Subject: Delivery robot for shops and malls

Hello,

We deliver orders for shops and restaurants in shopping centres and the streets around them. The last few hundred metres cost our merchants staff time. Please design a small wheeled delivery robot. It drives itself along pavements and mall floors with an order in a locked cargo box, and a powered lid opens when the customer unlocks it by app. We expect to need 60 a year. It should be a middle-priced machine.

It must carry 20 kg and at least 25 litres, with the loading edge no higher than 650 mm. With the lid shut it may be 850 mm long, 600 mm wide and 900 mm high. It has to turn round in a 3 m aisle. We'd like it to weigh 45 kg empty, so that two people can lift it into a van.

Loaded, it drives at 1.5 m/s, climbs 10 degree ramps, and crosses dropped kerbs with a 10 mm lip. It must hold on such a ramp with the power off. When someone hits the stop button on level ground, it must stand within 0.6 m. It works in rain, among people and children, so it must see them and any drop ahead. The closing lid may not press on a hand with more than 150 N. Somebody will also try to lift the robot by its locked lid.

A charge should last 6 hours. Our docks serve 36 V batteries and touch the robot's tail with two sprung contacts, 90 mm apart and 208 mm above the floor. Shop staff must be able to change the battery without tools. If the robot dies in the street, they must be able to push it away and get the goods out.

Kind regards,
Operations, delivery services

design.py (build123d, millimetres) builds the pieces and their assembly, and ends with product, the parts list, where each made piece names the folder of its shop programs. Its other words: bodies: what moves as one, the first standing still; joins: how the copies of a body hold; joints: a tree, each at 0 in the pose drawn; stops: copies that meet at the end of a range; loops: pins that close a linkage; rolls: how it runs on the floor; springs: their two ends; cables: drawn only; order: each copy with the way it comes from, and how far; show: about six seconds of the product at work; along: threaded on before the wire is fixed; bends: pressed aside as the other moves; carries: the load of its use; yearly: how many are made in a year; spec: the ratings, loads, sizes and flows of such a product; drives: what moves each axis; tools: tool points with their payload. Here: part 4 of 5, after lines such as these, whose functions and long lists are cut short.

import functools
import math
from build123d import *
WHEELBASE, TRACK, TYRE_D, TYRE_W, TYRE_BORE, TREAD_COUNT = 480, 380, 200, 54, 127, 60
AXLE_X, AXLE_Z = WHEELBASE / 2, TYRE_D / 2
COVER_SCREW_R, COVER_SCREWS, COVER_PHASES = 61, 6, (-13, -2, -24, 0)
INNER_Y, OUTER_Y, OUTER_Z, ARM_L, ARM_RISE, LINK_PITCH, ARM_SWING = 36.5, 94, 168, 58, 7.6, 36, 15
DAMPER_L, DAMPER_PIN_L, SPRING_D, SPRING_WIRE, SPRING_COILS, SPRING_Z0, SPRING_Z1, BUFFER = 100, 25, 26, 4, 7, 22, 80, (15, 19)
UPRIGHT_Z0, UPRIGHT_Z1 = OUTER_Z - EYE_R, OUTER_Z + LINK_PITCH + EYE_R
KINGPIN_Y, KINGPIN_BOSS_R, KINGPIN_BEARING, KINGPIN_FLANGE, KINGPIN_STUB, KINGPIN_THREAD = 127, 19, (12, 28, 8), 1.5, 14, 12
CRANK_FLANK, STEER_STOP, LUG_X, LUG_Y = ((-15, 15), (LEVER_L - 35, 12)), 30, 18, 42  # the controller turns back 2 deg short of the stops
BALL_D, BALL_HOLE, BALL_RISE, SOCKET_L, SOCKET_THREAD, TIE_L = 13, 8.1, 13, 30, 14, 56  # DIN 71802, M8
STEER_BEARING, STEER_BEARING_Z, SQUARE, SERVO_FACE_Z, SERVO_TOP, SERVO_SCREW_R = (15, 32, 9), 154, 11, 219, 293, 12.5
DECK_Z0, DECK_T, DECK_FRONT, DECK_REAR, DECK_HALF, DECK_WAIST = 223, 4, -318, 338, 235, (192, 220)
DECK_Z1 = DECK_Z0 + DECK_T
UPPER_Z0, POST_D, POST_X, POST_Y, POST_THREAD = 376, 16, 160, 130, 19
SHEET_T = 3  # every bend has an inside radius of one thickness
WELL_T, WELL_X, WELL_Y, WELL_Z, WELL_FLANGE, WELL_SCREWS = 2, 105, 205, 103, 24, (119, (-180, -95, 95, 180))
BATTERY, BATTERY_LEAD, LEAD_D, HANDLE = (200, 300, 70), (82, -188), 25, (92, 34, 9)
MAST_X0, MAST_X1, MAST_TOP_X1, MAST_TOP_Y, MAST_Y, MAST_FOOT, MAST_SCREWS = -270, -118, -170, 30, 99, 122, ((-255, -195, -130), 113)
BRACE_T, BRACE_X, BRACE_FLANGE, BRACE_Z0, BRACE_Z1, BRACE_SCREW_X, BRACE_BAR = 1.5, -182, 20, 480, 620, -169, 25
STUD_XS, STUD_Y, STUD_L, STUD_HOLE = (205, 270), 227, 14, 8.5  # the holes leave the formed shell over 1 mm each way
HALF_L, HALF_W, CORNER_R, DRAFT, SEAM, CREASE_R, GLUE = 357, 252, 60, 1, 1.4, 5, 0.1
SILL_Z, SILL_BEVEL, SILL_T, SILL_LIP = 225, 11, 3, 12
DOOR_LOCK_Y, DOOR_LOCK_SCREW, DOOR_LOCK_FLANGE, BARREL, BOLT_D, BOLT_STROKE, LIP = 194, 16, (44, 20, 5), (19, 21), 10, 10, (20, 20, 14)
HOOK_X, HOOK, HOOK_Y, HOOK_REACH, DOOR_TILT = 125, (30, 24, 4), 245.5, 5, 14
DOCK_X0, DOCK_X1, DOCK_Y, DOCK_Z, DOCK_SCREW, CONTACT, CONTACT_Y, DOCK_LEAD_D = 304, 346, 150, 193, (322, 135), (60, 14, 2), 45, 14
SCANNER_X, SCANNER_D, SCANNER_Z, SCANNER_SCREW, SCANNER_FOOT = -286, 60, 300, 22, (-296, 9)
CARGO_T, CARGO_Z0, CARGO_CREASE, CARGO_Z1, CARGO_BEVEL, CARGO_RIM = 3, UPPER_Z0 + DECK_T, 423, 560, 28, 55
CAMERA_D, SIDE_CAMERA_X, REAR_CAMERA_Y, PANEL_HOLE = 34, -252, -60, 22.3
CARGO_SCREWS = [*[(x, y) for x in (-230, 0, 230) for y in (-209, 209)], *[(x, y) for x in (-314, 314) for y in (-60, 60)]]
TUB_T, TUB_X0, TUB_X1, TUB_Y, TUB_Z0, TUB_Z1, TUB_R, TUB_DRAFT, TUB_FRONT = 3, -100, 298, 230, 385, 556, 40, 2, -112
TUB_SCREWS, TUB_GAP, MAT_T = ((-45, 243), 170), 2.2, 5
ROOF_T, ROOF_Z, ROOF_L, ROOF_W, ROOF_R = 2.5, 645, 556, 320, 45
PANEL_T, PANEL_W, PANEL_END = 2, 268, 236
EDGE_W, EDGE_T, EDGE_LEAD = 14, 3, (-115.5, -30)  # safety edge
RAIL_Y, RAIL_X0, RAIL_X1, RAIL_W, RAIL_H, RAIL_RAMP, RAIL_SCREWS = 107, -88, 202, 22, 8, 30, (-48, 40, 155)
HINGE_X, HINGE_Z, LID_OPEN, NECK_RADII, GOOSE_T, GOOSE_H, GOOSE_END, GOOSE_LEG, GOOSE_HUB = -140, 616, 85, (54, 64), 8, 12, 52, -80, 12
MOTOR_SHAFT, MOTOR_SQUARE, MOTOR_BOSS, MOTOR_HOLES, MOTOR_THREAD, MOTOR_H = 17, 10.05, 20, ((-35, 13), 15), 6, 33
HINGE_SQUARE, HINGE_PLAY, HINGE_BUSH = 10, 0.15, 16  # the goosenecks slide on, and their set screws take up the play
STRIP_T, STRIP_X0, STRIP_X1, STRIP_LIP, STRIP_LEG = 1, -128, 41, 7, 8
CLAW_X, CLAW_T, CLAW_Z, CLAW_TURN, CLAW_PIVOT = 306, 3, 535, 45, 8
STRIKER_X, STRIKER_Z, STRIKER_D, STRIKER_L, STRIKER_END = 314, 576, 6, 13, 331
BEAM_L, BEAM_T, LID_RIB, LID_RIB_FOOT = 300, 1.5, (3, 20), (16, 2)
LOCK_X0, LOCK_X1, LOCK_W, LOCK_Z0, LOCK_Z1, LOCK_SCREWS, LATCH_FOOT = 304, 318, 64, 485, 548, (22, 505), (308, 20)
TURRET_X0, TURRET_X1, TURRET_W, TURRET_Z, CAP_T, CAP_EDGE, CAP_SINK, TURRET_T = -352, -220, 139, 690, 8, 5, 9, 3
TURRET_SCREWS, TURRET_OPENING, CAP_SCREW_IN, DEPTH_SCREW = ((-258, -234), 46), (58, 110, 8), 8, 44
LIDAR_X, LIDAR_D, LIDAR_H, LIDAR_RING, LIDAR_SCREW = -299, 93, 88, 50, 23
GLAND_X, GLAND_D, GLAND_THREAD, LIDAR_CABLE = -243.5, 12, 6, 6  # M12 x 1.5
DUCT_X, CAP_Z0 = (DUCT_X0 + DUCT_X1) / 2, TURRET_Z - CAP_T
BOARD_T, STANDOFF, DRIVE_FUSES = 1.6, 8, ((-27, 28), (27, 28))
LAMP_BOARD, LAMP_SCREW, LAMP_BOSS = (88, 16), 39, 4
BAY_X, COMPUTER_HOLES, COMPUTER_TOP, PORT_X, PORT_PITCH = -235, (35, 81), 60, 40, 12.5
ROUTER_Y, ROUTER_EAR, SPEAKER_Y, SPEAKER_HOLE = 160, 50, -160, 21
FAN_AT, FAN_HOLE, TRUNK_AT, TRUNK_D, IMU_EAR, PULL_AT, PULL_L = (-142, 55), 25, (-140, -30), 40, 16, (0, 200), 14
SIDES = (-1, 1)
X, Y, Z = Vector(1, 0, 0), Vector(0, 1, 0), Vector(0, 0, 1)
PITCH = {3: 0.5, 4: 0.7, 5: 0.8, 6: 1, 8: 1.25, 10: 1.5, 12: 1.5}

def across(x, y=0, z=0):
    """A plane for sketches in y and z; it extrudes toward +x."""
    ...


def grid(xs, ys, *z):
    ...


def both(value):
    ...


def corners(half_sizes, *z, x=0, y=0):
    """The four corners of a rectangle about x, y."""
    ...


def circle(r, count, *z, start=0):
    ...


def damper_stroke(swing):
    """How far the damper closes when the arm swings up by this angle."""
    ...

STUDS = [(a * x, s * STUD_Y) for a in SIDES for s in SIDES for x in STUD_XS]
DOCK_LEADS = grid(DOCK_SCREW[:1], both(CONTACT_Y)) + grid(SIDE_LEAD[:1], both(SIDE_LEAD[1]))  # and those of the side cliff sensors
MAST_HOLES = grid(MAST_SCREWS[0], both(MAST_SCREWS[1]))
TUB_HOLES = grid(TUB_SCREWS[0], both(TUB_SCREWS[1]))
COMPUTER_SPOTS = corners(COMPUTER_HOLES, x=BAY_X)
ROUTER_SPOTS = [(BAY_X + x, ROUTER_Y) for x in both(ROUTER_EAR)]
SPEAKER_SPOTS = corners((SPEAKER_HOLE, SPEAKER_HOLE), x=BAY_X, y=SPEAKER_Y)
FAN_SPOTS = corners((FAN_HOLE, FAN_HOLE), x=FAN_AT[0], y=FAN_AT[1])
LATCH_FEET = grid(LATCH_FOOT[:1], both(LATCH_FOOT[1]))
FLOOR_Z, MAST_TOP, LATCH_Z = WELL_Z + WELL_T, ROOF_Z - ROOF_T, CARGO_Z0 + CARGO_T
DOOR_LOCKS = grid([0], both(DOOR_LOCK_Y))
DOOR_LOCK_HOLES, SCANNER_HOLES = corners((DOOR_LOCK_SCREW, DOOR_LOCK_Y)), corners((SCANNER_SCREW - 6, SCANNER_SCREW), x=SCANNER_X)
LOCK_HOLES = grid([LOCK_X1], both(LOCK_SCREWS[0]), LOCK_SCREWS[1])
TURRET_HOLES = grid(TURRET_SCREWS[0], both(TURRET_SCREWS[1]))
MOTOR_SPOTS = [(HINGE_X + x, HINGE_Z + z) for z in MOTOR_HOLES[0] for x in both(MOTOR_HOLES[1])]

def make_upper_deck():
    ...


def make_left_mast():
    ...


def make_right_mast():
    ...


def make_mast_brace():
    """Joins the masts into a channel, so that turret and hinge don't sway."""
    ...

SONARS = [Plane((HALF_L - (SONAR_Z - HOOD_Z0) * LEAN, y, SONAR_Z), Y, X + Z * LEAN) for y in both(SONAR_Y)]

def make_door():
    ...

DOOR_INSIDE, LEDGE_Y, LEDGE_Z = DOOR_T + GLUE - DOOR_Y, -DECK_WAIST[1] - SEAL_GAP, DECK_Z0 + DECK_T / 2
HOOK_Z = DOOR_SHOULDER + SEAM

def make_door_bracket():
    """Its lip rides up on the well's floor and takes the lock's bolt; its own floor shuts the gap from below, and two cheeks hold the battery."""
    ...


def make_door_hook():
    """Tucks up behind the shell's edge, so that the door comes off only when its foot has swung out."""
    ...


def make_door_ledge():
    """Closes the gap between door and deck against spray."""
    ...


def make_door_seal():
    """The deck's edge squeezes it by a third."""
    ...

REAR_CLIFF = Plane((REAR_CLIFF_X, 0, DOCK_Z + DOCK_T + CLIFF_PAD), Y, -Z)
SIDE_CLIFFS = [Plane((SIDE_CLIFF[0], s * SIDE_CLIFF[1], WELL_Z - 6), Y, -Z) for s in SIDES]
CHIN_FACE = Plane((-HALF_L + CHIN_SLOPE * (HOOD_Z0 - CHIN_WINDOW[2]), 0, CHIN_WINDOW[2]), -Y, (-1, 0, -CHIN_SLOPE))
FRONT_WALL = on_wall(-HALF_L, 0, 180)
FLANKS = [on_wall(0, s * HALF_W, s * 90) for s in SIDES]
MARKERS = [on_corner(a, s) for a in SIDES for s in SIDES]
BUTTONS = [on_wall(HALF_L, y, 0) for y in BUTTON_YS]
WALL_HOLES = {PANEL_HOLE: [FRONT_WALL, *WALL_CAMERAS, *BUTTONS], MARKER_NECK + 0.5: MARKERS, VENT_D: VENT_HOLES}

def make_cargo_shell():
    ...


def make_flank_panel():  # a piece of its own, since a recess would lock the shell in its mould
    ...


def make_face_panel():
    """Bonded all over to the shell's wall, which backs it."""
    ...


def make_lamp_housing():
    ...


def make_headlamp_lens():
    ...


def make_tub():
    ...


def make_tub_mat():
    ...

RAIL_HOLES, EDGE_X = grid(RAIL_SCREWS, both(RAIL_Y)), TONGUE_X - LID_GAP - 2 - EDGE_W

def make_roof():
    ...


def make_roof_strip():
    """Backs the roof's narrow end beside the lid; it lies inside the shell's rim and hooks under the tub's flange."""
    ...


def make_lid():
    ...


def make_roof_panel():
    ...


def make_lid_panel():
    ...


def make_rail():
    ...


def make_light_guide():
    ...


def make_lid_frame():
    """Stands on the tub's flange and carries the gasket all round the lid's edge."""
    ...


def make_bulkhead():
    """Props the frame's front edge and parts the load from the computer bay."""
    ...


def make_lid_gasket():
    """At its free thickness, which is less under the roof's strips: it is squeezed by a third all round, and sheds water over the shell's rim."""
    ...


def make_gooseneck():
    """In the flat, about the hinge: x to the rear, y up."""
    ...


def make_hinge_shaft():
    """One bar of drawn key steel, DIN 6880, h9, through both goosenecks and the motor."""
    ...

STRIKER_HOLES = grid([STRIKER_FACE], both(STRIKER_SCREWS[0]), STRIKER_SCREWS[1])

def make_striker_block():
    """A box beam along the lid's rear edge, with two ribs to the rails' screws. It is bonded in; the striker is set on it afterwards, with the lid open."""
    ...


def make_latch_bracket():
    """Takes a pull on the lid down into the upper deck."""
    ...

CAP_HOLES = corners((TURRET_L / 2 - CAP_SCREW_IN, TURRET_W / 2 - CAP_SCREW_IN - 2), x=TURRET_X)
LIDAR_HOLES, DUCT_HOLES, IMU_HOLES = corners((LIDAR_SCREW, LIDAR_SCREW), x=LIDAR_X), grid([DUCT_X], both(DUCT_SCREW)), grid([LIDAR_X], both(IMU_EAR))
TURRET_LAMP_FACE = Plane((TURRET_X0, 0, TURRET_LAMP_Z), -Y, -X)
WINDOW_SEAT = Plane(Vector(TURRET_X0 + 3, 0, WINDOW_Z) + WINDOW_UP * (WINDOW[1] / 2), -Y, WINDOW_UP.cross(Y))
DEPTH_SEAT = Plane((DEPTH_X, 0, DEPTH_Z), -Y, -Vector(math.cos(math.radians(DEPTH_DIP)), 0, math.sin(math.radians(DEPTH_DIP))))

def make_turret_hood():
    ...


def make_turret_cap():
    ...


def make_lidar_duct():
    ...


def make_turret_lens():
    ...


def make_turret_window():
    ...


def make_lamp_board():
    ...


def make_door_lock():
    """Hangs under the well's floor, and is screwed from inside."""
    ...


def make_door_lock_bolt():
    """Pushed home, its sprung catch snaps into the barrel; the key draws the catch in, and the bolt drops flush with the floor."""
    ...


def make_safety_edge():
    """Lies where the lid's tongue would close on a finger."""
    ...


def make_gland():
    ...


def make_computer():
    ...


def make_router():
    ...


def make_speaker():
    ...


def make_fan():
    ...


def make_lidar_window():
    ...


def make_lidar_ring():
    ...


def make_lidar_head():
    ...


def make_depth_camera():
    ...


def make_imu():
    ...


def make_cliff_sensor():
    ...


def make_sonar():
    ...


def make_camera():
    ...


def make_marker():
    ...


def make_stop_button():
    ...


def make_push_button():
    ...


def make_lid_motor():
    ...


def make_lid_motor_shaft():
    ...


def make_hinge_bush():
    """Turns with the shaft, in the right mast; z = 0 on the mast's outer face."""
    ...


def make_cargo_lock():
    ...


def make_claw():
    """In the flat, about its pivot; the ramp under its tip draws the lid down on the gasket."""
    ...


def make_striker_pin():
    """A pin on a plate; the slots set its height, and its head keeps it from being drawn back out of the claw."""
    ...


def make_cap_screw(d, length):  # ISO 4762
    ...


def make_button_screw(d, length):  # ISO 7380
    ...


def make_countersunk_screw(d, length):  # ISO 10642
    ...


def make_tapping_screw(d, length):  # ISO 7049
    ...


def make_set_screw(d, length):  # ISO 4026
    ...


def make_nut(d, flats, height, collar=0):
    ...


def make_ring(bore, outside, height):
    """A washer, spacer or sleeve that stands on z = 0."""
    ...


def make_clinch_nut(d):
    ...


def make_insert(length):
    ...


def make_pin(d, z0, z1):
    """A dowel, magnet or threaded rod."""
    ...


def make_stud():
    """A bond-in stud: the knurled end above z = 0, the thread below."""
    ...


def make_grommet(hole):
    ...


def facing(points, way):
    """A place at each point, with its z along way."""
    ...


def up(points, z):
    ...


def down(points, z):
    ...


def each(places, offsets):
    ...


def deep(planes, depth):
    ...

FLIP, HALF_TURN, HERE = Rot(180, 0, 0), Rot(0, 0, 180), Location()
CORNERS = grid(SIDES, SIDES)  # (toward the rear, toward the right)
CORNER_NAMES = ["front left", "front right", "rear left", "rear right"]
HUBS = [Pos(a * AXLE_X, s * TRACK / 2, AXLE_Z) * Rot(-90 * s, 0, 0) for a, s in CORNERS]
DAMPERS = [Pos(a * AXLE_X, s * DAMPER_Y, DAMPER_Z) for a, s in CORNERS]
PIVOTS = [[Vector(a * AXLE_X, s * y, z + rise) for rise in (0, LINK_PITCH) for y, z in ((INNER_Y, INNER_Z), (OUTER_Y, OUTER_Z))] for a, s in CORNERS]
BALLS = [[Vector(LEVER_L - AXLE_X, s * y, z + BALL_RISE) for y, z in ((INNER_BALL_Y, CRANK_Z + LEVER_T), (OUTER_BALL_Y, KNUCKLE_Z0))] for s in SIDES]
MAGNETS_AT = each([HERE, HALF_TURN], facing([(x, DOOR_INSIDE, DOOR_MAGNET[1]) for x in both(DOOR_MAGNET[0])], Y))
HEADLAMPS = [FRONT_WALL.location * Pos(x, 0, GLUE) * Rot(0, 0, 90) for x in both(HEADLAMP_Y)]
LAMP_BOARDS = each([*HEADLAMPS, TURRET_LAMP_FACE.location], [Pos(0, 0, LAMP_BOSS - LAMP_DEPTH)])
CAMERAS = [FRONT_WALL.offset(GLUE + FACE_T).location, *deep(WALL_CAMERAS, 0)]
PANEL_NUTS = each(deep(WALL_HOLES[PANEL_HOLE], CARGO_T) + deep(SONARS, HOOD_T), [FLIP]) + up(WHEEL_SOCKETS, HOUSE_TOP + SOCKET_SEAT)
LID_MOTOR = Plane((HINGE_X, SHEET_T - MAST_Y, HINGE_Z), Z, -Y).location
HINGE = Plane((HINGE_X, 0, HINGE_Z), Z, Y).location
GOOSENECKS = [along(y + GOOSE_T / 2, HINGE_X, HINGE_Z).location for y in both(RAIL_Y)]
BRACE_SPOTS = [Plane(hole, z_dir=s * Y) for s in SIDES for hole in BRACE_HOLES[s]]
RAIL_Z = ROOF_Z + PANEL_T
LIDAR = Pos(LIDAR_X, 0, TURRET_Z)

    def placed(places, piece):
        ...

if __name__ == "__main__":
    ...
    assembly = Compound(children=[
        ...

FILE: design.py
        *placed([CHIN_FACE.offset(-SILL_T - 1).location, REAR_CLIFF.location, *deep(SIDE_CLIFFS, 0)], make_cliff_sensor()),  # Cliff sensor
        *placed(deep(SONARS, 0), make_sonar()),  # Sonar
        *placed(up(STUDS, DECK_Z1), make_stud()),  # Stud
        *placed(down(STUDS, DECK_Z0), make_ring(6.4, 18, 1.6)),  # Stud washer
        *placed(down(STUDS, DECK_Z0 - 1.6), make_nut(6, 10, 5.2, 1.8)),  # Stud nut
        *placed([HERE, HALF_TURN], make_door()),  # Door
        *placed([HERE, HALF_TURN], make_door_bracket()),  # Door bracket
        *placed([HERE, HALF_TURN], make_door_ledge()),  # Door ledge
        *placed(each([HERE, HALF_TURN], [Plane((0, LEDGE_Y, LEDGE_Z), X, Y).location]), make_door_seal()),  # Door seal
        *placed(each([HERE, HALF_TURN], [Pos(x, 0) for x in both(HOOK_X)]), make_door_hook()),  # Door hook
        *placed(up(DOOR_LOCKS, WELL_Z), make_door_lock()),  # Door lock
        *placed(up(DOOR_LOCKS, WELL_Z), make_door_lock_bolt()),  # Door lock bolt
        *placed(up(DOOR_LOCK_HOLES, FLOOR_Z), make_button_screw(4, 6)),  # Door lock screw
        *placed(MAGNETS_AT, make_pin(10, 0, 3)),  # Door magnet
        *placed(each(MAGNETS_AT, [Pos(0, 0, 3)]), make_pin(10, 0, 3)),  # Sill magnet
        make_upper_deck(),  # Upper deck-1
        Pos(*TRUNK_AT, UPPER_Z0) * make_grommet(TRUNK_D),  # Trunk grommet-1
        Pos(*BATTERY_LEAD, DECK_Z0) * make_grommet(LEAD_D),  # Battery grommet-1
        *placed(up(DOCK_LEADS, DECK_Z0), make_grommet(DOCK_LEAD_D)),  # Dock grommet
        make_cargo_shell(),  # Cargo shell-1
        *placed(up(CARGO_SCREWS, CARGO_Z0 + CARGO_T), make_button_screw(4, 8)),  # Shell screw
        *placed(deep(FLANKS, CARGO_T + GLUE), make_flank_panel()),  # Flank panel
        FRONT_WALL.offset(GLUE).location * make_face_panel(),  # Face panel-1
        *placed(HEADLAMPS, make_lamp_housing()),  # Lamp housing
        *placed(HEADLAMPS, make_headlamp_lens()),  # Headlamp lens
        *placed(LAMP_BOARDS, make_lamp_board()),  # Lamp board
        *placed(each(LAMP_BOARDS, up(grid(both(LAMP_SCREW), [0]), BOARD_T)), make_tapping_screw(2.9, 9.5)),  # Lamp screw
        *placed(deep(MARKERS, 0), make_marker()),  # Marker lamp
        *placed(CAMERAS, make_camera()),  # Camera
        BUTTONS[0].location * make_stop_button(),  # Stop button-1
        BUTTONS[1].location * make_push_button(),  # Power button-1
        BUTTONS[2].location * make_push_button(),  # Release button-1
        *placed(PANEL_NUTS, make_nut(22, 27, 3)),  # Panel nut
        make_latch_bracket(),  # Latch bracket-1
        *placed(facing([(x + SHEET_T, y, z) for x, y, z in LOCK_HOLES], X), make_clinch_nut(4)),  # Latch nut
        *placed(up(LATCH_FEET, LATCH_Z + SHEET_T), make_button_screw(4, 10)),  # Latch bracket screw
        make_cargo_lock(),  # Cargo lock-1
        *placed(facing([(LOCK_X0, y, z) for _, y, z in LOCK_HOLES], -X), make_button_screw(4, 20)),  # Latch screw
        across(CLAW_X, 0, CLAW_Z).location * Rot(0, 0, -CLAW_TURN) * make_claw(),  # Claw-1
        Pos(BAY_X, 0, CARGO_Z0) * make_computer(),  # Computer-1
        Pos(BAY_X, ROUTER_Y, CARGO_Z0) * make_router(),  # Router-1
        Pos(BAY_X, SPEAKER_Y, CARGO_Z0) * make_speaker(),  # Speaker-1
        *placed(up(COMPUTER_SPOTS + ROUTER_SPOTS + SPEAKER_SPOTS, CARGO_Z0 + 3), make_button_screw(4, 8)),  # Bay screw
        Pos(*FAN_AT, CARGO_Z0) * make_fan(),  # Fan-1
        *placed(up(FAN_SPOTS, CARGO_Z0 + 25), make_cap_screw(4, 30)),  # Fan screw
        make_left_mast(),  # Left mast-1
        make_right_mast(),  # Right mast-1
        *placed(up(MAST_HOLES, CARGO_Z0 + SHEET_T), make_button_screw(4, 8)),  # Mast screw
        *placed(down(TURRET_HOLES, MAST_TOP - SHEET_T), make_clinch_nut(4)),  # Turret nut
        make_mast_brace(),  # Mast brace-1
        *placed(each(deep(BRACE_SPOTS, BRACE_T), [FLIP]), make_clinch_nut(4)),  # Brace nut
        *placed(deep(BRACE_SPOTS, -SHEET_T), make_button_screw(4, 8)),  # Brace screw
        LID_MOTOR * make_lid_motor(),  # Lid motor-1
        LID_MOTOR * make_lid_motor_shaft(),  # Lid motor shaft-1
        *placed(facing([(x, -MAST_Y, z) for x, z in MOTOR_SPOTS], -Y), make_button_screw(4, 8)),  # Lid motor screw
        HINGE * make_hinge_shaft(),  # Hinge shaft-1
        HINGE * Pos(0, 0, MAST_Y) * make_hinge_bush(),  # Hinge bush-1
        *placed(GOOSENECKS, make_gooseneck()),  # Gooseneck
        *placed(up(grid([HINGE_X], both(RAIL_Y)), HINGE_Z + HINGE_SQUARE / 2 + 8), make_set_screw(4, 8)),  # Gooseneck screw
        make_tub_mat(),  # Tub mat-1
        *placed(up(TUB_HOLES, CARGO_Z0), make_ring(4.3, 8, MAT_T)),  # Tub spacer
        make_tub(),  # Tub-1
        *placed(up(TUB_HOLES, TUB_Z0 + TUB_T), make_ring(4.1, 10, 1.2)),  # Tub seal
        *placed(up(TUB_HOLES, TUB_Z0 + TUB_T + 1.2), make_button_screw(4, 14)),  # Tub screw
        make_lid_frame(),  # Lid frame-1
        make_bulkhead(),  # Bulkhead-1
        make_lid_gasket(),  # Lid gasket-1
        make_light_guide(),  # Light guide-1
        make_roof(),  # Roof-1
        *placed([Pos((STRIP_X0 + STRIP_X1) / 2, 0) * turn for turn in (HALF_TURN, HERE)], make_roof_strip()),  # Roof strip
        Pos(0, 0, ROOF_Z) * make_roof_panel(),  # Roof panel-1
        Pos(EDGE_X, 0, ROOF_Z) * make_safety_edge(),  # Safety edge-1
        make_lid(),  # Lid-1
        Pos(0, 0, ROOF_Z) * make_lid_panel(),  # Lid panel-1
        *placed(up(grid([0], both(RAIL_Y)), RAIL_Z), make_rail()),  # Rail
        *placed(down(RAIL_HOLES, RAIL_Z), make_insert(6)),  # Rail insert
        *placed(down(RAIL_HOLES[:4], ROOF_Z - ROOF_T - GOOSE_H), make_button_screw(4, 22)),  # Lid screw
        *placed(down(RAIL_HOLES[4:], ROOF_Z - ROOF_T - LID_RIB_FOOT[1]), make_button_screw(4, 12)),  # Rail screw
        make_striker_block(),  # Striker block-1
        *placed(facing(STRIKER_HOLES, -X), make_insert(8)),  # Striker insert
        make_striker_pin(),  # Striker pin-1
        *placed(facing([(STRIKER_X, y, z) for _, y, z in STRIKER_HOLES], -X), make_button_screw(4, 10)),  # Striker screw
        make_turret_hood(),  # Turret hood-1
        *placed(up(TURRET_HOLES, ROOF_Z + 4), make_button_screw(4, 12)),  # Turret screw
        TURRET_LAMP_FACE.offset(-2).location * make_turret_lens(),  # Turret lens-1
        WINDOW_SEAT.location * make_turret_window(),  # Turret window-1
        DEPTH_SEAT.location * make_depth_camera(),  # Depth camera-1

        *placed(each([DEPTH_SEAT.location], up(grid(both(DEPTH_SCREW), [0]), 2)), make_tapping_screw(2.9, 9.5)),  # Depth camera screw
        *placed(up(CAP_HOLES, CAP_Z0), make_insert(8)),  # Turret insert
        make_turret_cap(),  # Turret cap-1
        *placed(up(CAP_HOLES, TURRET_Z), make_countersunk_screw(4, 16)),  # Cap screw
        LIDAR * make_lidar_window(),  # Top lidar-1
        LIDAR * make_lidar_ring(),  # Top lidar ring-1
        LIDAR * make_lidar_head(),  # Top lidar head-1
        *placed(down(LIDAR_HOLES, CAP_Z0), make_cap_screw(4, 14)),  # Top lidar screw
        Pos(GLAND_X, 0, TURRET_Z) * Rot(0, 0, 90) * make_gland(),  # Lidar gland-1
        make_lidar_duct(),  # Lidar duct-1
        *placed(down(DUCT_HOLES, CAP_Z0), make_tapping_screw(2.9, 16)),  # Duct screw
        Pos(LIDAR_X, 0, CAP_Z0) * make_imu(),  # Inertial unit-1
        *placed(down(IMU_HOLES, CAP_Z0 - 2), make_button_screw(3, 8)),  # Inertial unit screw
    ])


# ================================================================ The product
def made(folder, material, finish):
    return {"folder": folder, "material": material, "finish": finish}


def unit(name, material, finish, grams, *threads):
    return {"bought": name, "material": material, "finish": finish, "grams": grams, **({"threads": list(threads)} if threads else {})}


def thread(male, d, start, way, pitch=None):
    return {"male": male, "d": d, "pitch": pitch or PITCH[d], "from": list(start), "to": list(Vector(start) + way)}


def standard(name, *pieces, finish=None):
    return {piece: {"bought": name, **({"finish": finish} if finish else {})} for piece in pieces}


def pair(name, material, finish, **parts):
    """The parts of one bought unit, each with its grams and threads."""
    return {part.replace("_", " "): unit(name, material, finish, *rest) for part, rest in parts.items()}


def n(piece, *numbers):
    """Copies of a piece, by their numbers."""
    return [f"{piece}-{k}" for k in numbers or [1]]


def run(piece, count, lot=1):
    """One lot of so many copies."""
    return n(piece, *range(count * (lot - 1) + 1, count * lot + 1))


def of(k, *pieces):
    """The same copy of several pieces."""
    return [f"{piece}-{k}" for piece in pieces]


ALU, SHEET, STEEL, MILD = "aluminium 6061-T6", "aluminium 5052-H32", "steel C45", "mild steel S235"
WHITE, BLACK, DARK, OPAL = "#f4f3ef plastic", "#0c0c0d plastic", "#141415 paint", "#fffbe6 plastic"
PAINTED, BLUED = "#f4f3ef paint", "blackened steel"
COIL_OVER = "coil-over damper, 100 between 8 mm eyes, spring 35 N/mm, free length 65, with bump buffer"
HUB_MOTOR = "frameless outer-rotor torque motor 112 x 28, 27 slots, 30 magnets, 36 V 180 W, 7 N m, Hall sensors"
TOP_LIDAR = "3D lidar, 16 lines, 93 x 88, 12 V 10 W, Ethernet"
PIECES = {
    **{name: made(name.lower().replace(" ", "_"), material, finish) for material, finish, names in (
        (ALU, "aluminium", ("Rim", "Outer cover", "Inner cover", "Post", "Kingpin spacer", "Gooseneck")),
        (ALU, DARK, ("Base deck", "Keel", "Axle block", "Damper tower", "Lower arm", "Upper link", "Upright", "Rear carrier", "Knuckle", "Turret cap")),
        (ALU, PAINTED, ("Upper deck",)),
        (SHEET, DARK, ("Battery well", "Scanner bracket")),
        (SHEET, "aluminium", ("Left mast", "Right mast", "Mast brace", "Latch bracket")),
        (STEEL, BLUED, ("Axle", "Steering shaft")),
        ("alloy steel 42CrMo4", BLUED, ("Kingpin",)),
        (MILD, BLUED, ("Steering arm", "Steering crank")),
        ("stainless steel 304", "stainless steel", ("Seal sleeve", "Brake shim", "Hinge shaft", "Roof strip")),
        ("brass C260", "nickel", ("Contact",)),
        ("ASA", WHITE, ("Chassis shell", "Door", "Cargo shell", "Flank panel", "Roof", "Lid")),
        ("ABS", "light grey plastic", ("Tub", "Lid frame", "Bulkhead", "Battery runner")),
        ("ABS", WHITE, ("Arch cheek",)),
        ("PA12", PAINTED, ("Sill", "Mirrored sill", "Tail sill", "Chin")),
        ("PA12", WHITE, ("Door bracket", "Door ledge", "Door hook", "Lamp housing", "Striker block")),
        ("PA12", BLACK, ("Wheel house", "Mirrored wheel house")),
        ("PA12", DARK, ("Dock bar", "Rail", "Turret hood", "Lidar duct")),
        ("PC", BLACK, ("Face panel",)),
        ("acrylic", BLACK, ("Roof panel", "Lid panel")),
        ("acrylic", OPAL, ("Headlamp lens", "Turret lens")),
        ("acrylic", "#9fb0c8 plastic", ("Turret window",)),
        ("acrylic", "#b9b7bd plastic", ("Chin window",)),
        ("acrylic", "#1d5a63 plastic", ("Light guide",)),
        ("foam", "dark grey foam", ("Tub mat", "Battery pad", "Door seal")),
        ("FR4", "green plastic", ("Power board", "Control board")),
        ("FR4", "white plastic", ("Lamp board",))) for name in names},
    "Tyre": unit(f"solid rubber push-on tyre 200 x 54, free bore {TYRE_BORE}, for a 130 rim", "rubber", "black rubber", 880),
    "Stator": unit(HUB_MOTOR, "steel", "steel", 620),
    "Winding": unit(HUB_MOTOR, "copper", "copper", 330),
    "Magnet ring": unit(HUB_MOTOR, "steel", "nickel", 340),
    "Encoder reader": unit("magnetic encoder reader, 4096 steps, 5 V", "FR4", "green plastic", 10),
    "Encoder ring": unit("magnetic encoder ring 46 x 60 x 8", "steel", "dark grey plastic", 35),
    "Brake magnet": unit("permanent-magnet holding brake, field body 70, 24 V 8 W, 9 N m, power-off", "steel", "zinc steel", 360),
    "Brake armature": unit("holding brake armature 70 with hub", "steel", "zinc steel", 110),
    "Brake circlip": unit("shaft circlip DIN 471 20 x 1.2, groove 19 x 1.3", "spring steel", BLUED, 1.3),
    "Shaft seal": unit("rotary shaft seal 22 x 30 x 5, type A, nbr", "rubber NBR", "black rubber", 3),
    "Key": unit("round-ended shaft key 6 x 6 x 25", STEEL, "steel", 6.7),
    **standard("BEARING 6003", "Hub bearing inner ring", "Hub bearing outer ring"),
    **standard("BEARING 6002", "Steering bearing inner ring", "Steering bearing outer ring"),
    **pair("flanged ball bearing F6001-2RS, 12 x 28 x 8", "bearing steel 100Cr6", "steel", Kingpin_bearing_inner_ring=[7], Kingpin_bearing_outer_ring=[16]),
    "Pivot bush": unit("flanged plain bush 8 x 10 x 10, flange 15, plastic", "acetal (POM)", "dark grey plastic", 0.6),
    "Hinge bush": unit("flanged plain bush 16 for a 10 mm square shaft, plastic", "acetal (POM)", "dark grey plastic", 2.2),
    "Pivot pin": unit("shoulder screw 8 x 90, M6, ISO 7379, 12.9", "alloy steel 42CrMo4", BLUED, 43, thread(True, 6, (0, 0, 0), -11 * Z)),
    "Damper pin": unit("shoulder screw 8 x 25, M6, ISO 7379, 12.9", "alloy steel 42CrMo4", BLUED, 17, thread(True, 6, (0, 0, 0), -11 * Z)),
    **pair(COIL_OVER, ALU, DARK, Damper_body=[30], Damper_rod=[25]),
    "Damper spring": unit(COIL_OVER, "spring steel", BLUED, 48),
    "Damper buffer": unit(COIL_OVER, "rubber", "black rubber", 3),
    **pair("angle ball joint DIN 71802, ball 13, M8", STEEL, BLUED, Ball_stud=[18, thread(True, 8, (0, 0, -BALL_RISE), -16.5 * Z)],
           Ball_socket=[35, thread(False, 8, (SOCKET_L, 0, 0), -SOCKET_THREAD * X)]),
    **pair("integrated servo actuator 36 V 80 W, planetary gearbox 50:1, 12 N m, slip clutch 30 N m ahead of its absolute output encoder, CAN", ALU, DARK, Steering_servo=[810],
           Steering_output=[90, *[thread(False, 4, p, 9 * Z) for p in circle(SERVO_SCREW_R, 4, SERVO_FACE_Z)]]),
    "Battery": unit("lithium-ion battery 36 V 35 Ah, 1260 Wh, 50 A, 100 A for 10 s, case and plug waterproof to IP67, with handle, 80 A fuse, protection board, thermistor, "
                    "switch input, separate charge port and CAN gauge", "ABS", BLACK, 6000),
    "Reserve pack": unit("NiMH standby pack 24 V 0.4 Ah, 20 cells, with resettable fuse and fixing ears", "ABS", BLACK, 165),
    "Terminal boot": unit("insulating boot for an M5 terminal stud", "rubber EPDM", "red rubber", 2),
    **pair("keyed push lock, barrel 19, bolt 10 with 10 stroke, flanged, weatherproof", "zinc", "chrome", Door_lock_bolt=[22],
           Door_lock=[43, *[thread(False, 4, p, -DOOR_LOCK_FLANGE[2] * Z) for p in grid(both(DOOR_LOCK_SCREW), [0], 0)]]),
    "Contactor": unit("sealed DC contactor, 100 A, breaks 500 A at 60 V, coil 24 V 6 W, M5 studs", "PA6-GF30", BLACK, 190),
    "Wheel socket": unit("keyed panel socket M22, IP67, 3 x 25 A and 10 signal contacts", "PA6-GF30", BLACK, 14, thread(True, 22, (0, 0, 0), 12 * Z, 1.5)),
    "Motor driver": unit("dual hub motor servo driver 36 V, 2 x 15 A, 2 x 30 A peak, CAN, 24 V logic supply, safe torque off", ALU, DARK, 430),
    "Computer converter": unit("DC-DC converter 36 V to 12 V 10 A", ALU, "aluminium", 280),
    "Body converter": unit("DC-DC converter 36 V to 24 V 5 A", ALU, "aluminium", 280),
    "Standoff": unit("brass board standoff M3, 8 high, with stud", "brass C360", "brass", 1.7,
                     thread(True, 3, (0, 0, 0), -6 * Z), thread(False, 3, (0, 0, STANDOFF), -6 * Z)),
    "Slot lidar": unit("2D lidar 60 x 60 x 74, 270 deg, 12 V 2 W, Ethernet", "PC", BLACK, 170, *[thread(False, 3, (x - SCANNER_X, y, 0), 7 * Z) for x, y in SCANNER_HOLES]),
    "Cliff sensor": unit("time-of-flight cliff sensor bar, potted, IP65, 5 V 0.5 W", "PC", BLACK, 12),
    "Sonar": unit("ultrasonic range sensor M22, IP67, 0.1 to 3 m, 5 V 0.1 W, I2C", "PC", BLACK, 14, thread(True, 22, (0, 0, 0), -20 * Z, 1.5)),
    "Stud": unit(f"knurled bond-in stud M6 x {STUD_L}", "stainless steel 304", "stainless steel", 7, thread(True, 6, (0, 0, 0), -STUD_L * Z)),
    "Trunk grommet": unit("rubber grommet for a 40 mm hole, 4 mm panel", "rubber EPDM", "black rubber", 5),
    "Battery grommet": unit("rubber grommet for a 25 mm hole, 4 mm panel", "rubber EPDM", "black rubber", 3),
    "Dock grommet": unit("rubber grommet for a 14 mm hole, 4 mm panel", "rubber EPDM", "black rubber", 1.2),
    "Axle grommet": unit("rubber cable grommet sleeve 7.5 x 9 x 10", "rubber EPDM", "black rubber", 0.25),
    "Marker lamp": unit("LED marker lamp 68 x 22, 24 V 0.5 W", "PC", OPAL, 14),
    "Camera": unit("wide-angle USB camera, M22 barrel, 5 V 1 W", ALU, BLACK, 32, thread(True, 22, (0, 0, 0), -26 * Z, 1.5)),
    "Stop button": unit("one-piece emergency stop switch, M22, 40 mm head, twist release, 2 NC, 24 V 6 A", "PA6", "red plastic", 45, thread(True, 22, (0, 0, 0), -14 * Z, 1.5)),
    "Power button": unit("latching push switch 22 mm, 48 V 1 A", "stainless steel 304", "stainless steel", 30, thread(True, 22, (0, 0, 0), -20 * Z, 1.5)),
    "Release button": unit("momentary push switch 22 mm, 48 V 5 A", "stainless steel 304", "stainless steel", 30, thread(True, 22, (0, 0, 0), -20 * Z, 1.5)),
    "Panel nut": unit("thin panel nut M22x1.5, hexagon 27, 3 thick, brass", "brass C360", "nickel", 7, thread(False, 22, (0, 0, 0), 3 * Z, 1.5)),
    **pair("pull-down lock actuator, gear motor 24 V 1 A with its own driver and logic input, claw 2 N m, holds 1000 N, Hall switches for striker and claw, cord release", "stainless steel 304", "stainless steel",
           Cargo_lock=[135], Claw=[27]),
    "Release pull": unit("pull knob with M8 bulkhead fitting, for a 3 mm Bowden cable", "stainless steel 304", "stainless steel", 18, thread(True, 8, (0, 0, 0), PULL_L * Z)),
    "Striker pin": unit("lock striker, 6 mm pin with a 16 mm head on a slotted plate 48 x 22", "stainless steel 304", "stainless steel", 25),
    "Safety edge": unit(f"self-adhesive ribbon safety edge {EDGE_W} x {EDGE_T}, {PANEL_W} long, trips at 10 N, 8k2 end resistor, IP67", "rubber EPDM", "black rubber", 13),
    "Computer": unit("embedded GPU computer 12 V 40 W, Ethernet, USB, CAN", ALU, DARK, 1100),
    "Router": unit("cellular router with Wi-Fi and satellite receiver, 12 V 5 W", ALU, DARK, 260),
    "Speaker": unit("loudspeaker 52 mm, 4 ohm 5 W", "steel", BLUED, 75),
    "Fan": unit("fan 24 V 2 W, 60 x 25", "PBT-GF30", BLACK, 55),
    **pair("worm gear motor 24 V 5 rpm, 7 N m, 58 x 40, hollow shaft 10 square with absolute angle sensor, slip clutch 10 N m ahead of it", "zinc", "zinc steel",
           Lid_motor_shaft=[40],
           Lid_motor=[360, *[thread(False, 4, p, -MOTOR_THREAD * Z) for p in grid(MOTOR_HOLES[0], both(MOTOR_HOLES[1]), 0)]]),
    "Tub seal": unit("steel sealing washer with EPDM face, M4, 10 x 1.2", "stainless steel 304", "stainless steel", 0.5),
    "Tub spacer": unit("aluminium round spacer M4 x 5, plain, outside 8", ALU, "aluminium", 0.5),
    "Lid gasket": unit("self-adhesive soft EPDM foam tape, 6 thick, 2 kPa", "foam", "grey foam", 25),
    "Depth camera": unit("stereo depth camera 96 x 25 x 26, USB, 5 V 3 W", ALU, BLACK, 75),
    **pair(TOP_LIDAR, ALU, BLACK, Top_lidar_head=[330],
           Top_lidar=[480, *[thread(False, 4, p, 8 * Z) for p in corners((LIDAR_SCREW, LIDAR_SCREW), 0)]]),
    "Top lidar ring": unit(TOP_LIDAR, ALU, "aluminium", 30),
    "Lidar gland": unit("brass cable gland M12 x 1.5, cable 3 to 6.5 mm, IP68", "brass C360", "nickel", 14.8, thread(True, GLAND_D, (0, 0, 0), -GLAND_THREAD * Z)),
    "Inertial unit": unit("inertial measurement unit, 9 axes, USB, 5 V", ALU, DARK, 15),
    **{name: unit("large or penny washer ISO7093 M6, 18 x 1.6, zinc steel", MILD, "zinc steel", 2.8) for name in ("Crank washer", "Stud washer")},
    **standard("ISO7380 M3x6", "Board screw"),
    **standard("ISO7380 M3x8", "Slot lidar screw", "Inertial unit screw"),
    **standard("ISO7380 M4x6", "Cheek screw", "Door lock screw", finish="stainless steel"),
    **standard("ISO7380 M4x8", "Driver screw", "Shell screw", "Bay screw", "Lid motor screw", "Well screw", "Mast screw", "Brace screw", "Wheel house screw"),
    **standard("ISO7380 M4x10", "Dock screw", "Bracket screw", "Latch bracket screw", "Striker screw"),
    **standard("ISO7380 M4x12", "Cover screw", "Turret screw", "Rail screw", finish="stainless steel"),
    **standard("ISO7380 M4x14", "Tub screw", finish="stainless steel"),
    **standard("ISO7380 M4x20", "Latch screw"),
    **standard("ISO7380 M4x22", "Lid screw"),
    **standard("ISO7380 M6x16", "Tower screw", finish=BLUED),
    **standard("ISO7380 M8x20", "Post screw", finish=BLUED),
    **standard("ISO4762 M4x12", "Flange screw"),
    **standard("ISO4762 M4x14", "Top lidar screw"),
    **standard("ISO4762 M4x30", "Fan screw"),
    **standard("ISO4762 M6x16", "Block screw", "Keel screw", "Steering arm screw", "Crank screw", finish=BLUED),
    **standard("ISO4762 M6x20", "Servo screw"),
    **standard("ISO4762 M6x40", "Keel bolt", finish=BLUED),
    **standard("ISO10642 M4x16", "Cap screw", finish=BLUED),
    **standard("ISO4026 M4x8", "Gooseneck screw"),
    **standard("TAPPING 2.9x9.5", "Lamp screw", "Depth camera screw"),
    **standard("TAPPING 2.9x16", "Duct screw"),
    **standard("CLINCH M4", "Bracket nut", "Turret nut", "Brace nut", "Latch nut", "Cheek nut"),
    **standard("ISO7040 M6", "Pivot nut", "Stud nut"),
    **standard("ISO7040 M8", "Ball nut", finish=BLUED),
    **standard("ISO7040 M10", "Kingpin nut"),
    **standard("ISO4035 M8", "Tie rod nut", "Release pull nut", finish=BLUED),
    **standard("ISO10511 M16x1.5", "Axle nut", finish=BLUED),
    **standard("ISO7089 M6", "Pivot washer"),
    **standard("ISO7089 M10", "Kingpin washer"),
    **standard("ISO7089 M16", "Axle washer", finish=BLUED),
    **standard(f"ROD M8x{TIE_L}", "Tie rod", finish=BLUED),
    **standard("ISO2338 4x10", "Flange dowel"),
    **standard("ISO2338 5x12", "Steering arm dowel"),
    **standard("ISO2338 6x12", "Block dowel"),
    **standard("INSERT M4x6", "Rail insert"),
    **standard("INSERT M4x8", "Dock insert", "Turret insert", "Striker insert"),
    **standard("MAGNET 10x3", "Door magnet", "Sill magnet"),
}
BODIES, JOINS, JOINTS, LOOPS, SPRINGS, DRIVES, ORDER = {"frame": []}, [], [], [], [], [], []


def join(kind, first, others):
    JOINS.extend([first, other, kind] for other in others)


def joint(name, kind, on, moves, point, axis, **more):
    JOINTS.append({"name": name, "type": kind, "on": on, "moves": moves, "at": list(point), "axis": list(axis), **more})


def loop(first, second, point, axis=X, **more):
    LOOPS.append({"between": [first, second], "at": list(point), "axis": list(axis), **more})


def drive(name, by, rated, peak, speed, **more):
    DRIVES.append({"joint": name, "by": by, "rated": rated, "peak": peak, "speed": speed, **more})


def put(copies, way=None, travel=40):
    return {"put": copies, **({"from": list(way), "travel": travel} if way else {})}


def group(name, steps, way, travel):
    """Built on the bench, then fitted as one."""
    return [{"group": name, "steps": steps}, put([f"@{name}"], way, travel)]


def bushes(k, *pivots):
    """The two bushes of each of these pivots of a corner: inner and outer of the arm, then of the links."""
    return [f"Pivot bush-{8 * (k - 1) + 2 * pivot + end}" for pivot in pivots for end in (1, 2)]


def pins(k, piece, *pivots):
    return [f"{piece}-{4 * (k - 1) + pivot + 1}" for pivot in pivots]


def press_bushes(copies):
    return [put(copies[::2], -X, 15), put(copies[1::2], X, 15)]


def wheel_steps(k, out):
    """A hub wheel, built round its axle; a guided press holds the rim centred while its magnets go over the stator."""
    outer, inner = [of(2 * k - side, "Hub bearing inner ring", "Hub bearing outer ring") for side in (1, 0)]
    brake = [put([copy], out, 60) for copy in n("Brake shim", 2 * k - 1) + n("Brake magnet", k) + n("Brake shim", 2 * k) + n("Brake circlip", k)]
    return [put(n("Axle", k)), put(n("Key", k), X, 10),
            *group(f"stator {k}", [put(of(k, "Stator", "Winding")), put(n("Encoder reader", k), -out, 15)], out, 60), *brake,
            *group(f"inner cover {k}", [put(n("Inner cover", k)), put(inner, out, 20), put(n("Encoder ring", k), out, 20), put(n("Shaft seal", k), -out, 15)], -out, 70),
            *group(f"rim {k}", [put(n("Rim", k)), put(n("Magnet ring", k), out, 50), put(n("Tyre", k), out, 60)], out, 80),
            put(run("Cover screw", COVER_SCREWS, 2 * k), -out, 20),
            *group(f"outer cover {k}", [put(n("Outer cover", k)), put(outer, -out, 20), put(n("Brake armature", k), -out, 60)], out, 30),
            put(run("Cover screw", COVER_SCREWS, 2 * k - 1), out, 20), put(n("Seal sleeve", k), -out, 50), put(n("Axle grommet", k), -out, 15)]


def knuckle_steps(k):
    low, high = [of(2 * k - side, "Kingpin bearing inner ring", "Kingpin bearing outer ring") for side in (1, 0)]
    return [put(low, -Z, 15), put(n("Kingpin spacer", k), Z, 60), put(high, Z, 15),
            *group(f"knuckle {k}", [put(n("Knuckle", k)), put(n("Kingpin", k), Z, 20), put(run("Steering arm dowel", 2, k), -Z, 15)], -Z, 80),
            put(n("Kingpin washer", k), Z, 20), put(n("Kingpin nut", k), Z, 20)]


# Screws in tapped metal, clinch nuts and inserts have a locking patch, and roof, turret, its cap, top lidar and duct lie on a film of sealant
# that stays soft; the hub covers have it on their spigots only, and seat metal to metal. No join names these

# ---- Running gear
BODIES["crank"] = of(1, "Steering crank", "Steering shaft", "Steering output", "Steering bearing inner ring", "Crank washer", "Crank screw") + run("Flange screw", 4) + run("Flange dowel", 2)
joint("steering", "hinge", "frame", "crank", (-AXLE_X, 0, STEER_BEARING_Z), Z, range=[-STEER_STOP, STEER_STOP])
drive("steering", of(1, "Steering servo", "Steering output"), 12, 24, 60)
join("press", "Axle block-1", n("Steering bearing outer ring") + run("Block dowel", 2))
join("press", "Axle block-2", run("Block dowel", 2, 2))
join("press", "Steering output-1", run("Flange dowel", 2))
STEERING_BEARING = of(1, "Steering bearing inner ring", "Steering bearing outer ring")
ORDER += [put(n("Base deck")), put(run("Damper tower", 4), Z), put(run("Tower screw", 8), -Z, 20),
          *group("front block", [put(n("Axle block")), *press_bushes(bushes(1, 0, 2) + bushes(2, 0, 2)), put(STEERING_BEARING, Z, 80), put(run("Block dowel", 2), Z, 15)], -Z, 20),
          *group("servo", [put(of(1, "Steering servo", "Steering output")), put(run("Flange dowel", 2), -Z, 15), put(n("Steering shaft"), -Z, 20),
                           put(run("Flange screw", 4), -Z, 90)], Z, 110),
          put(run("Servo screw", 4), Z, 70),
          *group("rear block", [put(n("Axle block", 2)), *press_bushes(bushes(3, 0, 2) + bushes(4, 0, 2)), put(run("Block dowel", 2, 2), Z, 15)], -Z, 20),
          put(run("Block screw", 4), Z, 20), put(n("Keel"), -Z, 90), put(run("Keel bolt", 2), X, 45), put(run("Keel bolt", 2, 2), -X, 45), put(run("Keel screw", 6), Z, 20)]
for k, (corner, (a, s), pivots) in enumerate(zip(CORNER_NAMES, CORNERS, PIVOTS), 1):
    arm, links, upright, knuckle, tie, wheel, damper, rod = [f"{corner} {body}" for body in ("arm", "links", "upright", "knuckle", "tie rod", "wheel", "damper", "damper rod")]
    front, carrier, eye = a < 0, f"Upright-{k}" if a < 0 else f"Rear carrier-{k - 2}", DAMPERS[k - 1].position
    hub = (of(k, "Axle", "Key", "Stator", "Winding", "Encoder reader", "Seal sleeve", "Axle grommet", "Axle washer", "Axle nut") + run("Hub bearing inner ring", 2, k)
           + of(k, "Brake magnet", "Brake circlip") + run("Brake shim", 2, k))
    BODIES[arm] = n("Lower arm", k) + n("Damper pin", 2 * k - 1) + [c for piece in ("Pivot pin", "Pivot washer", "Pivot nut") for c in pins(k, piece, 0, 1)]
    BODIES[links] = run("Upper link", 2, k) + [c for piece in ("Pivot pin", "Pivot washer", "Pivot nut") for c in pins(k, piece, 2, 3)]
    BODIES[upright] = [carrier, *bushes(k, 1, 3), *(run("Kingpin bearing outer ring", 2, k) if front else hub)]
    BODIES[damper], BODIES[rod] = of(k, "Damper body", "Damper spring"), of(k, "Damper rod", "Damper buffer")
    BODIES[wheel] = (of(k, "Tyre", "Rim", "Magnet ring", "Outer cover", "Inner cover", "Encoder ring", "Shaft seal", "Brake armature") + run("Hub bearing outer ring", 2, k)
                     + run("Cover screw", 2 * COVER_SCREWS, k))
    joint(f"{corner} wishbone", "hinge", "frame", arm, pivots[0], s * X, range=[-ARM_SWING, ARM_SWING])
    joint(f"{corner} lower pivot", "hinge", arm, upright, pivots[1], s * X)
    joint(f"{corner} upper pivot", "hinge", "frame", links, pivots[2], s * X)
    loop(links, upright, pivots[3])
    joint(f"{corner} damper eye", "hinge", "frame", damper, eye + DAMPER_L * Z, X)
    joint(f"{corner} damper stroke", "slide", damper, rod, eye, Z, range=[round(damper_stroke(swing), 2) for swing in both(ARM_SWING)])
    loop(rod, arm, eye)
    SPRINGS.append({"copy": f"Damper spring-{k}", "from": [damper, list(eye + SPRING_Z1 * Z)], "to": [rod, list(eye + SPRING_Z0 * Z)]})
    join("press", f"Axle block-{1 + (a > 0)}", bushes(k, 0, 2))
    join("press", carrier, bushes(k, 1, 3))
    join("press", f"Axle-{k}", n("Stator", k))
    join("glue", f"Axle-{k}", n("Axle grommet", k))
    join("glue", f"Stator-{k}", n("Encoder reader", k))
    join("glue", f"Rim-{k}", n("Magnet ring", k))
    join("press", f"Rim-{k}", n("Tyre", k))
    join("press", f"Outer cover-{k}", n("Hub bearing outer ring", 2 * k - 1))
    join("press", f"Inner cover-{k}", n("Hub bearing outer ring", 2 * k) + n("Shaft seal", k))
    join("glue", f"Inner cover-{k}", n("Encoder ring", k))
    if front:
        BODIES[knuckle] = (hub + of(k, "Knuckle", "Kingpin", "Kingpin spacer", "Kingpin washer", "Kingpin nut", "Steering arm") + of(2 * k, "Ball stud", "Ball nut")
                           + run("Kingpin bearing inner ring", 2, k) + run("Steering arm screw", 3, k) + run("Steering arm dowel", 2, k))
        BODIES[tie] = n("Tie rod", k) + run("Ball socket", 2, k) + run("Tie rod nut", 2, k)
        BODIES["crank"] += of(2 * k - 1, "Ball stud", "Ball nut")
        joint(f"{corner} kingpin", "hinge", upright, knuckle, (-AXLE_X, s * KINGPIN_Y, UPRIGHT_Z0), Z)
        joint(f"{corner} ball", "ball", "crank", tie, BALLS[k - 1][0], Z)
        loop(tie, knuckle, BALLS[k - 1][1], Z, type="ball")
        join("press", carrier, run("Kingpin bearing outer ring", 2, k))
        join("press", f"Knuckle-{k}", n("Kingpin", k) + run("Steering arm dowel", 2, k))
    join("glue", f"Outer cover-{k}", n("Brake armature", k))
    join("snap", f"Axle-{k}", n("Brake circlip", k))
    joint(wheel, "hinge", knuckle if front else upright, wheel, HUBS[k - 1].position, -Y)
    drive(wheel, of(k, "Stator", "Magnet ring"), 7, 18, 1500, brake=True)
    ORDER += [*group(arm, [put(n("Lower arm", k)), put(of(k, "Damper body", "Damper rod", "Damper spring", "Damper buffer"), Z, 30), put(n("Damper pin", 2 * k - 1), -a * X, 70)], -Z, 140),
              put(n("Damper pin", 2 * k), X, 50), put(pins(k, "Pivot pin", 0), a * X, 110),
              *group(upright, [put([carrier]), *press_bushes(bushes(k, 1, 3)), *(knuckle_steps(k) if front else [])], -Z, 90),
              put(pins(k, "Pivot pin", 1), a * X, 110), put(n("Upper link", 2 * k - 1), -X, 20), put(n("Upper link", 2 * k), X, 20), put(pins(k, "Pivot pin", 2, 3), a * X, 110),
              put(run("Pivot washer", 4, k), -a * X, 20), put(run("Pivot nut", 4, k), -a * X, 20)]
LINKAGE = [put(n("Steering crank"))]
for k, s in enumerate(SIDES, 1):
    way = (BALLS[k - 1][1] - BALLS[k - 1][0]).normalized()
    LINKAGE += [*group(f"tie rod {k}", [put(n("Tie rod", k)), *[step for end, side in ((2 * k - 1, -way), (2 * k, way)) for step in (
        put(n("Tie rod nut", end), side, 25), put(of(end, "Ball socket", "Ball stud"), side, 25))]], Z, 30), put(n("Steering arm", k), -Z, 30), put(run("Ball nut", 2, k), -Z, 20)]
ORDER += [*group("linkage", LINKAGE, -Z, 90), put(run("Steering arm screw", 6), -Z, 60), put(n("Crank washer"), -Z), put(n("Crank screw"), -Z)]

# ---- Chassis
SILLS = ["Sill-1", "Sill-2", "Mirrored sill-1", "Mirrored sill-2"]
SILL_CORNERS = dict(zip(SILLS, (3, 2, 1, 4)))
SILL_MAGNETS = dict(zip(SILLS, (2, 4, 1, 3)))
join("glue", "Chassis shell-1", SILLS + of(1, "Tail sill", "Chin"))
join("glue", "Chin-1", of(1, "Chin window", "Cliff sensor"))
join("glue", "Dock bar-1", run("Contact", 2) + n("Cliff sensor", 2))
join("press", "Dock bar-1", run("Dock insert", 3))  # all brass inserts are set with heat
join("press", "Scanner bracket-1", run("Bracket nut", 2))
join("press", "Battery well-1", run("Cheek nut", 8))
join("press", "Contactor-1", run("Terminal boot", 2))
join("glue", "Battery well-1", run("Battery runner", 4) + run("Cliff sensor", 2, 2))
for sill in SILLS:
    join("glue", sill, run("Stud", 2, SILL_CORNERS[sill]))
    join("glue", sill, n("Sill magnet", SILL_MAGNETS[sill]))
    join("magnet", f"Sill magnet-{SILL_MAGNETS[sill]}", n("Door magnet", SILL_MAGNETS[sill]))
for k, house in enumerate(("Wheel house-1", "Mirrored wheel house-1", "Mirrored wheel house-2", "Wheel house-2"), 1):
    ORDER += group(house, [put([house]), put(n("Wheel socket", k), -Z, 80), put(n("Panel nut", 9 + k), Z, 15)], Z, 70)
ORDER += [put(run("Wheel house screw", 12), Z, 20), put(run("Post", 4), Z), put(run("Post screw", 4), -Z), put(n("Battery grommet") + run("Dock grommet", 4), Z, 15),
          put(n("Release pull"), -Z, 20), put(n("Release pull nut"), Z, 20),
          put(run("Motor driver", 2) + of(1, "Computer converter", "Body converter", "Contactor", "Reserve pack"), Z, 160), put(run("Driver screw", 16), Z, 50),
          put(run("Terminal boot", 2), Z, 20), put(run("Standoff", 10), Z, 50), put(of(1, "Power board", "Control board"), Z, 160), put(run("Board screw", 10), Z),
          *group("slot lidar", [put(n("Scanner bracket")), put(run("Bracket nut", 2), Z, 10), put(n("Slot lidar"), Z, 20), put(run("Slot lidar screw", 4), -Z, 15)], -X, 90),
          put(run("Bracket screw", 2), -Z, 15),
          *group("dock", [put(n("Dock bar")), put(run("Dock insert", 3), Z, 15), put(run("Contact", 2), X, 10),
                          {"put": n("Cliff sensor", 2), "path": [list(-9 * X), list(30 * Z)]}], -Z, 40),
          put(run("Dock screw", 3), Z, 20),
          *group("well", [put(n("Battery well")), put(run("Door lock", 2) + run("Cliff sensor", 2, 2), -Z, 10), put(run("Door lock screw", 4), Z, 10),
                          put(run("Battery runner", 2), Z, 10), *[step for k, a in enumerate(SIDES, 1) for step in (
              put(run("Cheek nut", 4, k) + n("Battery runner", 2 + k), -a * X, 10), put(run("Arch cheek", 2, k), a * X, 10), put(run("Cheek screw", 4, k), a * X, 15))]], -Z, 130),
          put(run("Well screw", 8), -Z, 20),
          *group("chassis shell", [
              put(n("Chassis shell")), put(run("Sonar", 2), SONARS[0].z_dir, 30), put(n("Panel nut", 8, 9), -SONARS[0].z_dir, 30),
              *[step for sill in SILLS for step in group(sill, [put([sill]), put(run("Stud", 2, SILL_CORNERS[sill]), -Z, 20),
                                                                put(n("Sill magnet", SILL_MAGNETS[sill]), Y if SILL_MAGNETS[sill] > 2 else -Y, 15)], -Z, 30)],
              put(n("Tail sill"), -Z, 30), *group("chin", [put(n("Chin")), put(n("Chin window"), CHIN_FACE.z_dir, 10), put(n("Cliff sensor"), X, 30)], -Z, 30)], Z, 270),
          put(run("Stud washer", 8), -Z, 20), put(run("Stud nut", 8), -Z, 20)]
for k, (a, s) in enumerate(CORNERS, 1):
    ORDER += [*group(f"wheel {k}", wheel_steps(k, s * Y), s * Y, 140), put(n("Axle washer", k), -s * Y, 28), put(n("Axle nut", k), -s * Y, 25)]

# ---- Cargo body
BODIES["lid"] = (of(1, "Lid", "Lid panel", "Striker block", "Striker pin", "Lid motor shaft", "Hinge bush", "Hinge shaft") + run("Rail insert", 6) + run("Lid screw", 4)
                 + [c for piece in ("Rail", "Rail screw", "Gooseneck", "Gooseneck screw", "Striker insert", "Striker screw") for c in run(piece, 2)])
BODIES["claw"] = n("Claw")
joint("latch", "hinge", "frame", "claw", (CLAW_X, 0, CLAW_Z), X, range=[0, CLAW_TURN])  # open at 0, as it stands after loading
joint("lid", "hinge", "frame", "lid", (HINGE_X, 0, HINGE_Z), -Y, range=[0, LID_OPEN])
drive("latch", of(1, "Cargo lock", "Claw"), 0.7, 2, 300)
drive("lid", of(1, "Lid motor", "Lid motor shaft"), 7, 7, 30)  # the bridge's limit of 2 A is the motor's rating, so it has no higher peak
join("glue", "Cargo shell-1", run("Flank panel", 2) + run("Marker lamp", 4) + of(1, "Face panel", "Light guide"))
join("glue", "Face panel-1", run("Lamp housing", 2))
join("glue", "Tub-1", of(1, "Lid frame", "Bulkhead"))
join("glue", "Lid frame-1", of(1, "Bulkhead", "Lid gasket"))
join("glue", "Roof-1", of(1, "Roof panel", "Safety edge") + run("Roof strip", 2))
join("glue", "Lid-1", of(1, "Lid panel", "Striker block"))
join("press", "Striker block-1", run("Striker insert", 2))
join("press", "Latch bracket-1", run("Latch nut", 2))
join("press", "Mast brace-1", run("Brace nut", 4))
join("press", "Hinge shaft-1", n("Hinge bush"))
join("press", "Left mast-1", n("Turret nut", 1, 3))
join("press", "Right mast-1", n("Turret nut", 2, 4))
join("glue", "Turret hood-1", of(1, "Turret lens", "Turret window"))  # lenses and window lie in silicone, which is cut to change what is behind them
join("press", "Turret hood-1", run("Turret insert", 4))
FACE_STEPS, AHEAD = [put(n("Face panel"))], FRONT_WALL.z_dir
for k in (1, 2):
    join("glue", f"Lamp housing-{k}", n("Headlamp lens", k))
    join("glue", f"Door-{k}", of(k, "Door bracket", "Door ledge") + run("Door hook", 2, k) + run("Door magnet", 2, k))
    join("glue", f"Door ledge-{k}", n("Door seal", k))
    join("snap", f"Door lock-{k}", n("Door lock bolt", k))
    join("glue", f"Door bracket-{k}", run("Battery pad", 2, k))
    join("press", f"Rail-{k}", n("Rail insert", k, k + 2, k + 4))
    FACE_STEPS += group(f"head lamp {k}", [put(n("Lamp housing", k)), put(n("Lamp board", k), AHEAD, 20), put(run("Lamp screw", 2, k), AHEAD, 25)], -AHEAD, 20)
FACE_STEPS.append(put(run("Headlamp lens", 2), AHEAD, 10))
PANEL_UNITS = zip(run("Camera", 4) + of(1, "Stop button", "Power button", "Release button"), WALL_HOLES[PANEL_HOLE])
ORDER += [*group("upper deck", [put(n("Upper deck")), put(n("Trunk grommet"), Z, 15)], Z, 20), put(run("Post screw", 4, 2), Z),
          *group("cargo shell", [
              put(n("Cargo shell")), *group("face", FACE_STEPS, AHEAD, 40),
              *[put(n("Flank panel", k), -flank.z_dir, 20) for k, flank in enumerate(FLANKS, 1)],
              *[put(n("Marker lamp", k), corner.z_dir, 30) for k, corner in enumerate(MARKERS, 1)],
              *[step for k, (copy, wall) in enumerate(PANEL_UNITS, 1) for step in (put([copy], wall.z_dir, 55), put(n("Panel nut", k), -wall.z_dir, 55))]], Z, 30),
          put(run("Shell screw", 10), Z, 20), *group("latch bracket", [put(n("Latch bracket")), put(run("Latch nut", 2), X, 10)], Z, 200),
          put(run("Latch bracket screw", 2), Z, 20), put(of(1, "Cargo lock", "Claw"), -X), put(run("Latch screw", 2), -X, 25),
          put(of(1, "Computer", "Router", "Speaker", "Fan"), Z, 200), put(run("Bay screw", 10) + run("Fan screw", 4), Z),
          *group("masts", [
              put(n("Left mast")), put(n("Turret nut", 1, 3), -Z, 10), put(of(1, "Lid motor", "Lid motor shaft"), Y, 30), put(run("Lid motor screw", 4), -Y, 15),
              *group("brace", [put(n("Mast brace")), put(run("Brace nut", 2), Y, 10), put(run("Brace nut", 2, 2), -Y, 10)], Y, 90), put(run("Brace screw", 2), -Y, 15),
              *group("right mast", [put(n("Right mast")), put(n("Turret nut", 2, 4), -Z, 10)], Y, 90), put(run("Brace screw", 2, 2), Y, 15)], Z, 200),
          put(run("Mast screw", 6), Z, 20), put(n("Hinge bush"), Y, 15),
          put(n("Tub mat"), Z, 200), put(run("Tub spacer", 4), Z, 20), put(n("Tub"), Z, 220), put(run("Tub seal", 4), Z, 20), put(run("Tub screw", 4), Z, 20),
          *group("lid frame", [put(n("Lid frame")), put(n("Bulkhead"), -Z, 90), put(n("Lid gasket"), Z, 90)], Z, 100),
          {"group": "lid", "steps": [
              put(n("Lid")), put(n("Lid panel"), Z, 10), *group("striker", [put(n("Striker block")), put(run("Striker insert", 2), -X, 15)], -Z, 50),
              put(n("Striker pin"), -X, 20), put(run("Striker screw", 2), -X, 20),
              *[step for k in (1, 2) for step in group(f"rail {k}", [put(n("Rail", k)), put(n("Rail insert", k, k + 2, k + 4), -Z, 15)], Z, 20)],
              put(run("Rail screw", 2), -Z, 20), put(run("Gooseneck", 2), -Z, 30), put(run("Lid screw", 4), -Z, 30)]},
          # The lid goes on upright, with its goosenecks through the slots of the bulkhead, and is swung shut while the claw is open.
          {"put": ["@lid"], "turn": {"at": [HINGE_X, 0, HINGE_Z], "axis": list(-Y), "angle": LID_OPEN}, "path": [list(60 * X), list(150 * Z)]},
          put(n("Hinge shaft"), Y, 240), put(run("Gooseneck screw", 2), Z, 20),
          put(n("Light guide"), X, 140), {"group": "roof", "steps": [put(n("Roof")), put(n("Roof panel"), Z, 10), put(n("Safety edge"), Z, 10), put(run("Roof strip", 2), -Z, 20)]},
          {"put": ["@roof"], "path": [list((TUB_FRONT - STRIP_X1 - 2) * X), list(120 * Z)]},
          *group("turret", [put(n("Turret hood")), put(run("Turret insert", 4), Z, 15), put(n("Lamp board", 3), -X, 20), put(run("Lamp screw", 2, 3), -X, 25),
                            put(n("Turret lens"), -X, 10), put(n("Depth camera"), DEPTH_SEAT.z_dir, 70), put(run("Depth camera screw", 2), DEPTH_SEAT.z_dir, 50),
                            put(n("Turret window"), -X, 40)], Z, 100), put(run("Turret screw", 4), Z, 50),
          *group("top lidar", [put(n("Turret cap")), put(n("Lidar gland"), Z, 20), put(of(1, "Top lidar", "Top lidar ring", "Top lidar head"), Z, 20),
                               put(run("Top lidar screw", 4), -Z, 20), put(n("Lidar duct"), X, 30), put(run("Duct screw", 2), -Z, 25), put(n("Inertial unit"), -Z, 20), put(run("Inertial unit screw", 2), -Z, 20)], Z, 30),
          put(run("Cap screw", 4), Z, 25),
          put(n("Battery"), -Y, 420)]
for k, s in enumerate(SIDES, 1):  # a door's hooks go up behind the shell's edge, its foot swings in, and the bolt is pushed home
    ORDER += [{"group": f"door {k}", "steps": [put(n("Door", k)), put(of(k, "Door bracket", "Door ledge") + run("Door hook", 2, k) + run("Door magnet", 2, k), -s * Y, 30),
                                               put(run("Battery pad", 2, k) + n("Door seal", k), -s * Y, 10)]},
              {"put": [f"@door {k}"], "turn": {"at": [0, s * HOOK_Y, HOOK_Z + 2], "axis": list(s * X), "angle": DOOR_TILT}, "path": [list(-(HOOK_REACH + 1) * Z), list(120 * s * Y)]},
              put(n("Door lock bolt", k), -Z, 40)]

# ---- Cables
def cable(d, *points, body="frame", moving=0):
    """Straight runs between points, with bends of three diameters and a little more; the first stations may ride on another body."""
    points = [Vector(p) for p in points]
    ways = [(b - a).normalized() for a, b in zip(points, points[1:])]
    stations = [(points[0], ways[0])]
    for point, a, b in zip(points[1:], ways, ways[1:]):
        lead = 3.1 * d * math.tan(math.radians(a.get_angle(b) / 2))
        stations += [(point - a * lead, a), (point + b * lead, b)]
    stations.append((points[-1], ways[-1]))
    return {"d": d, "finish": "black rubber", "through": [[body if k < moving else "frame", list(p), list(way)] for k, (p, way) in enumerate(stations)]}


def over(point, z):
    return *tuple(point)[:2], z


def leave(socket, z):
    """Straight up out of a socket."""
    return [socket, over(socket, z)]


def enter(socket, z):
    return leave(socket, z)[::-1]


def jumper(d, first, second, z):
    return cable(d, *leave(first, z), *enter(second, z))


def trunk(column, row, z0, z1):
    """One of the places in the grommet of the upper deck."""
    return [(TRUNK_AT[0] + 7 * column, TRUNK_AT[1] + 7 * row, z) for z in (z0, z1)]


def behind(place, depth, lead):
    """The back of a unit, and a point further out on its axis."""
    return [(place * Pos(0, 0, -depth - more)).position for more in (0, lead)]


def aft(s, z):
    """Round the tub, from the front bay to the rear wall."""
    return [(TUB_X0 - 7, TRUNK_AT[1] + s * 35, z), (TUB_X0 - 7, s * (TUB_Y + 6), z), (TUB_X1 + 22, s * (TUB_Y + 6), z)]
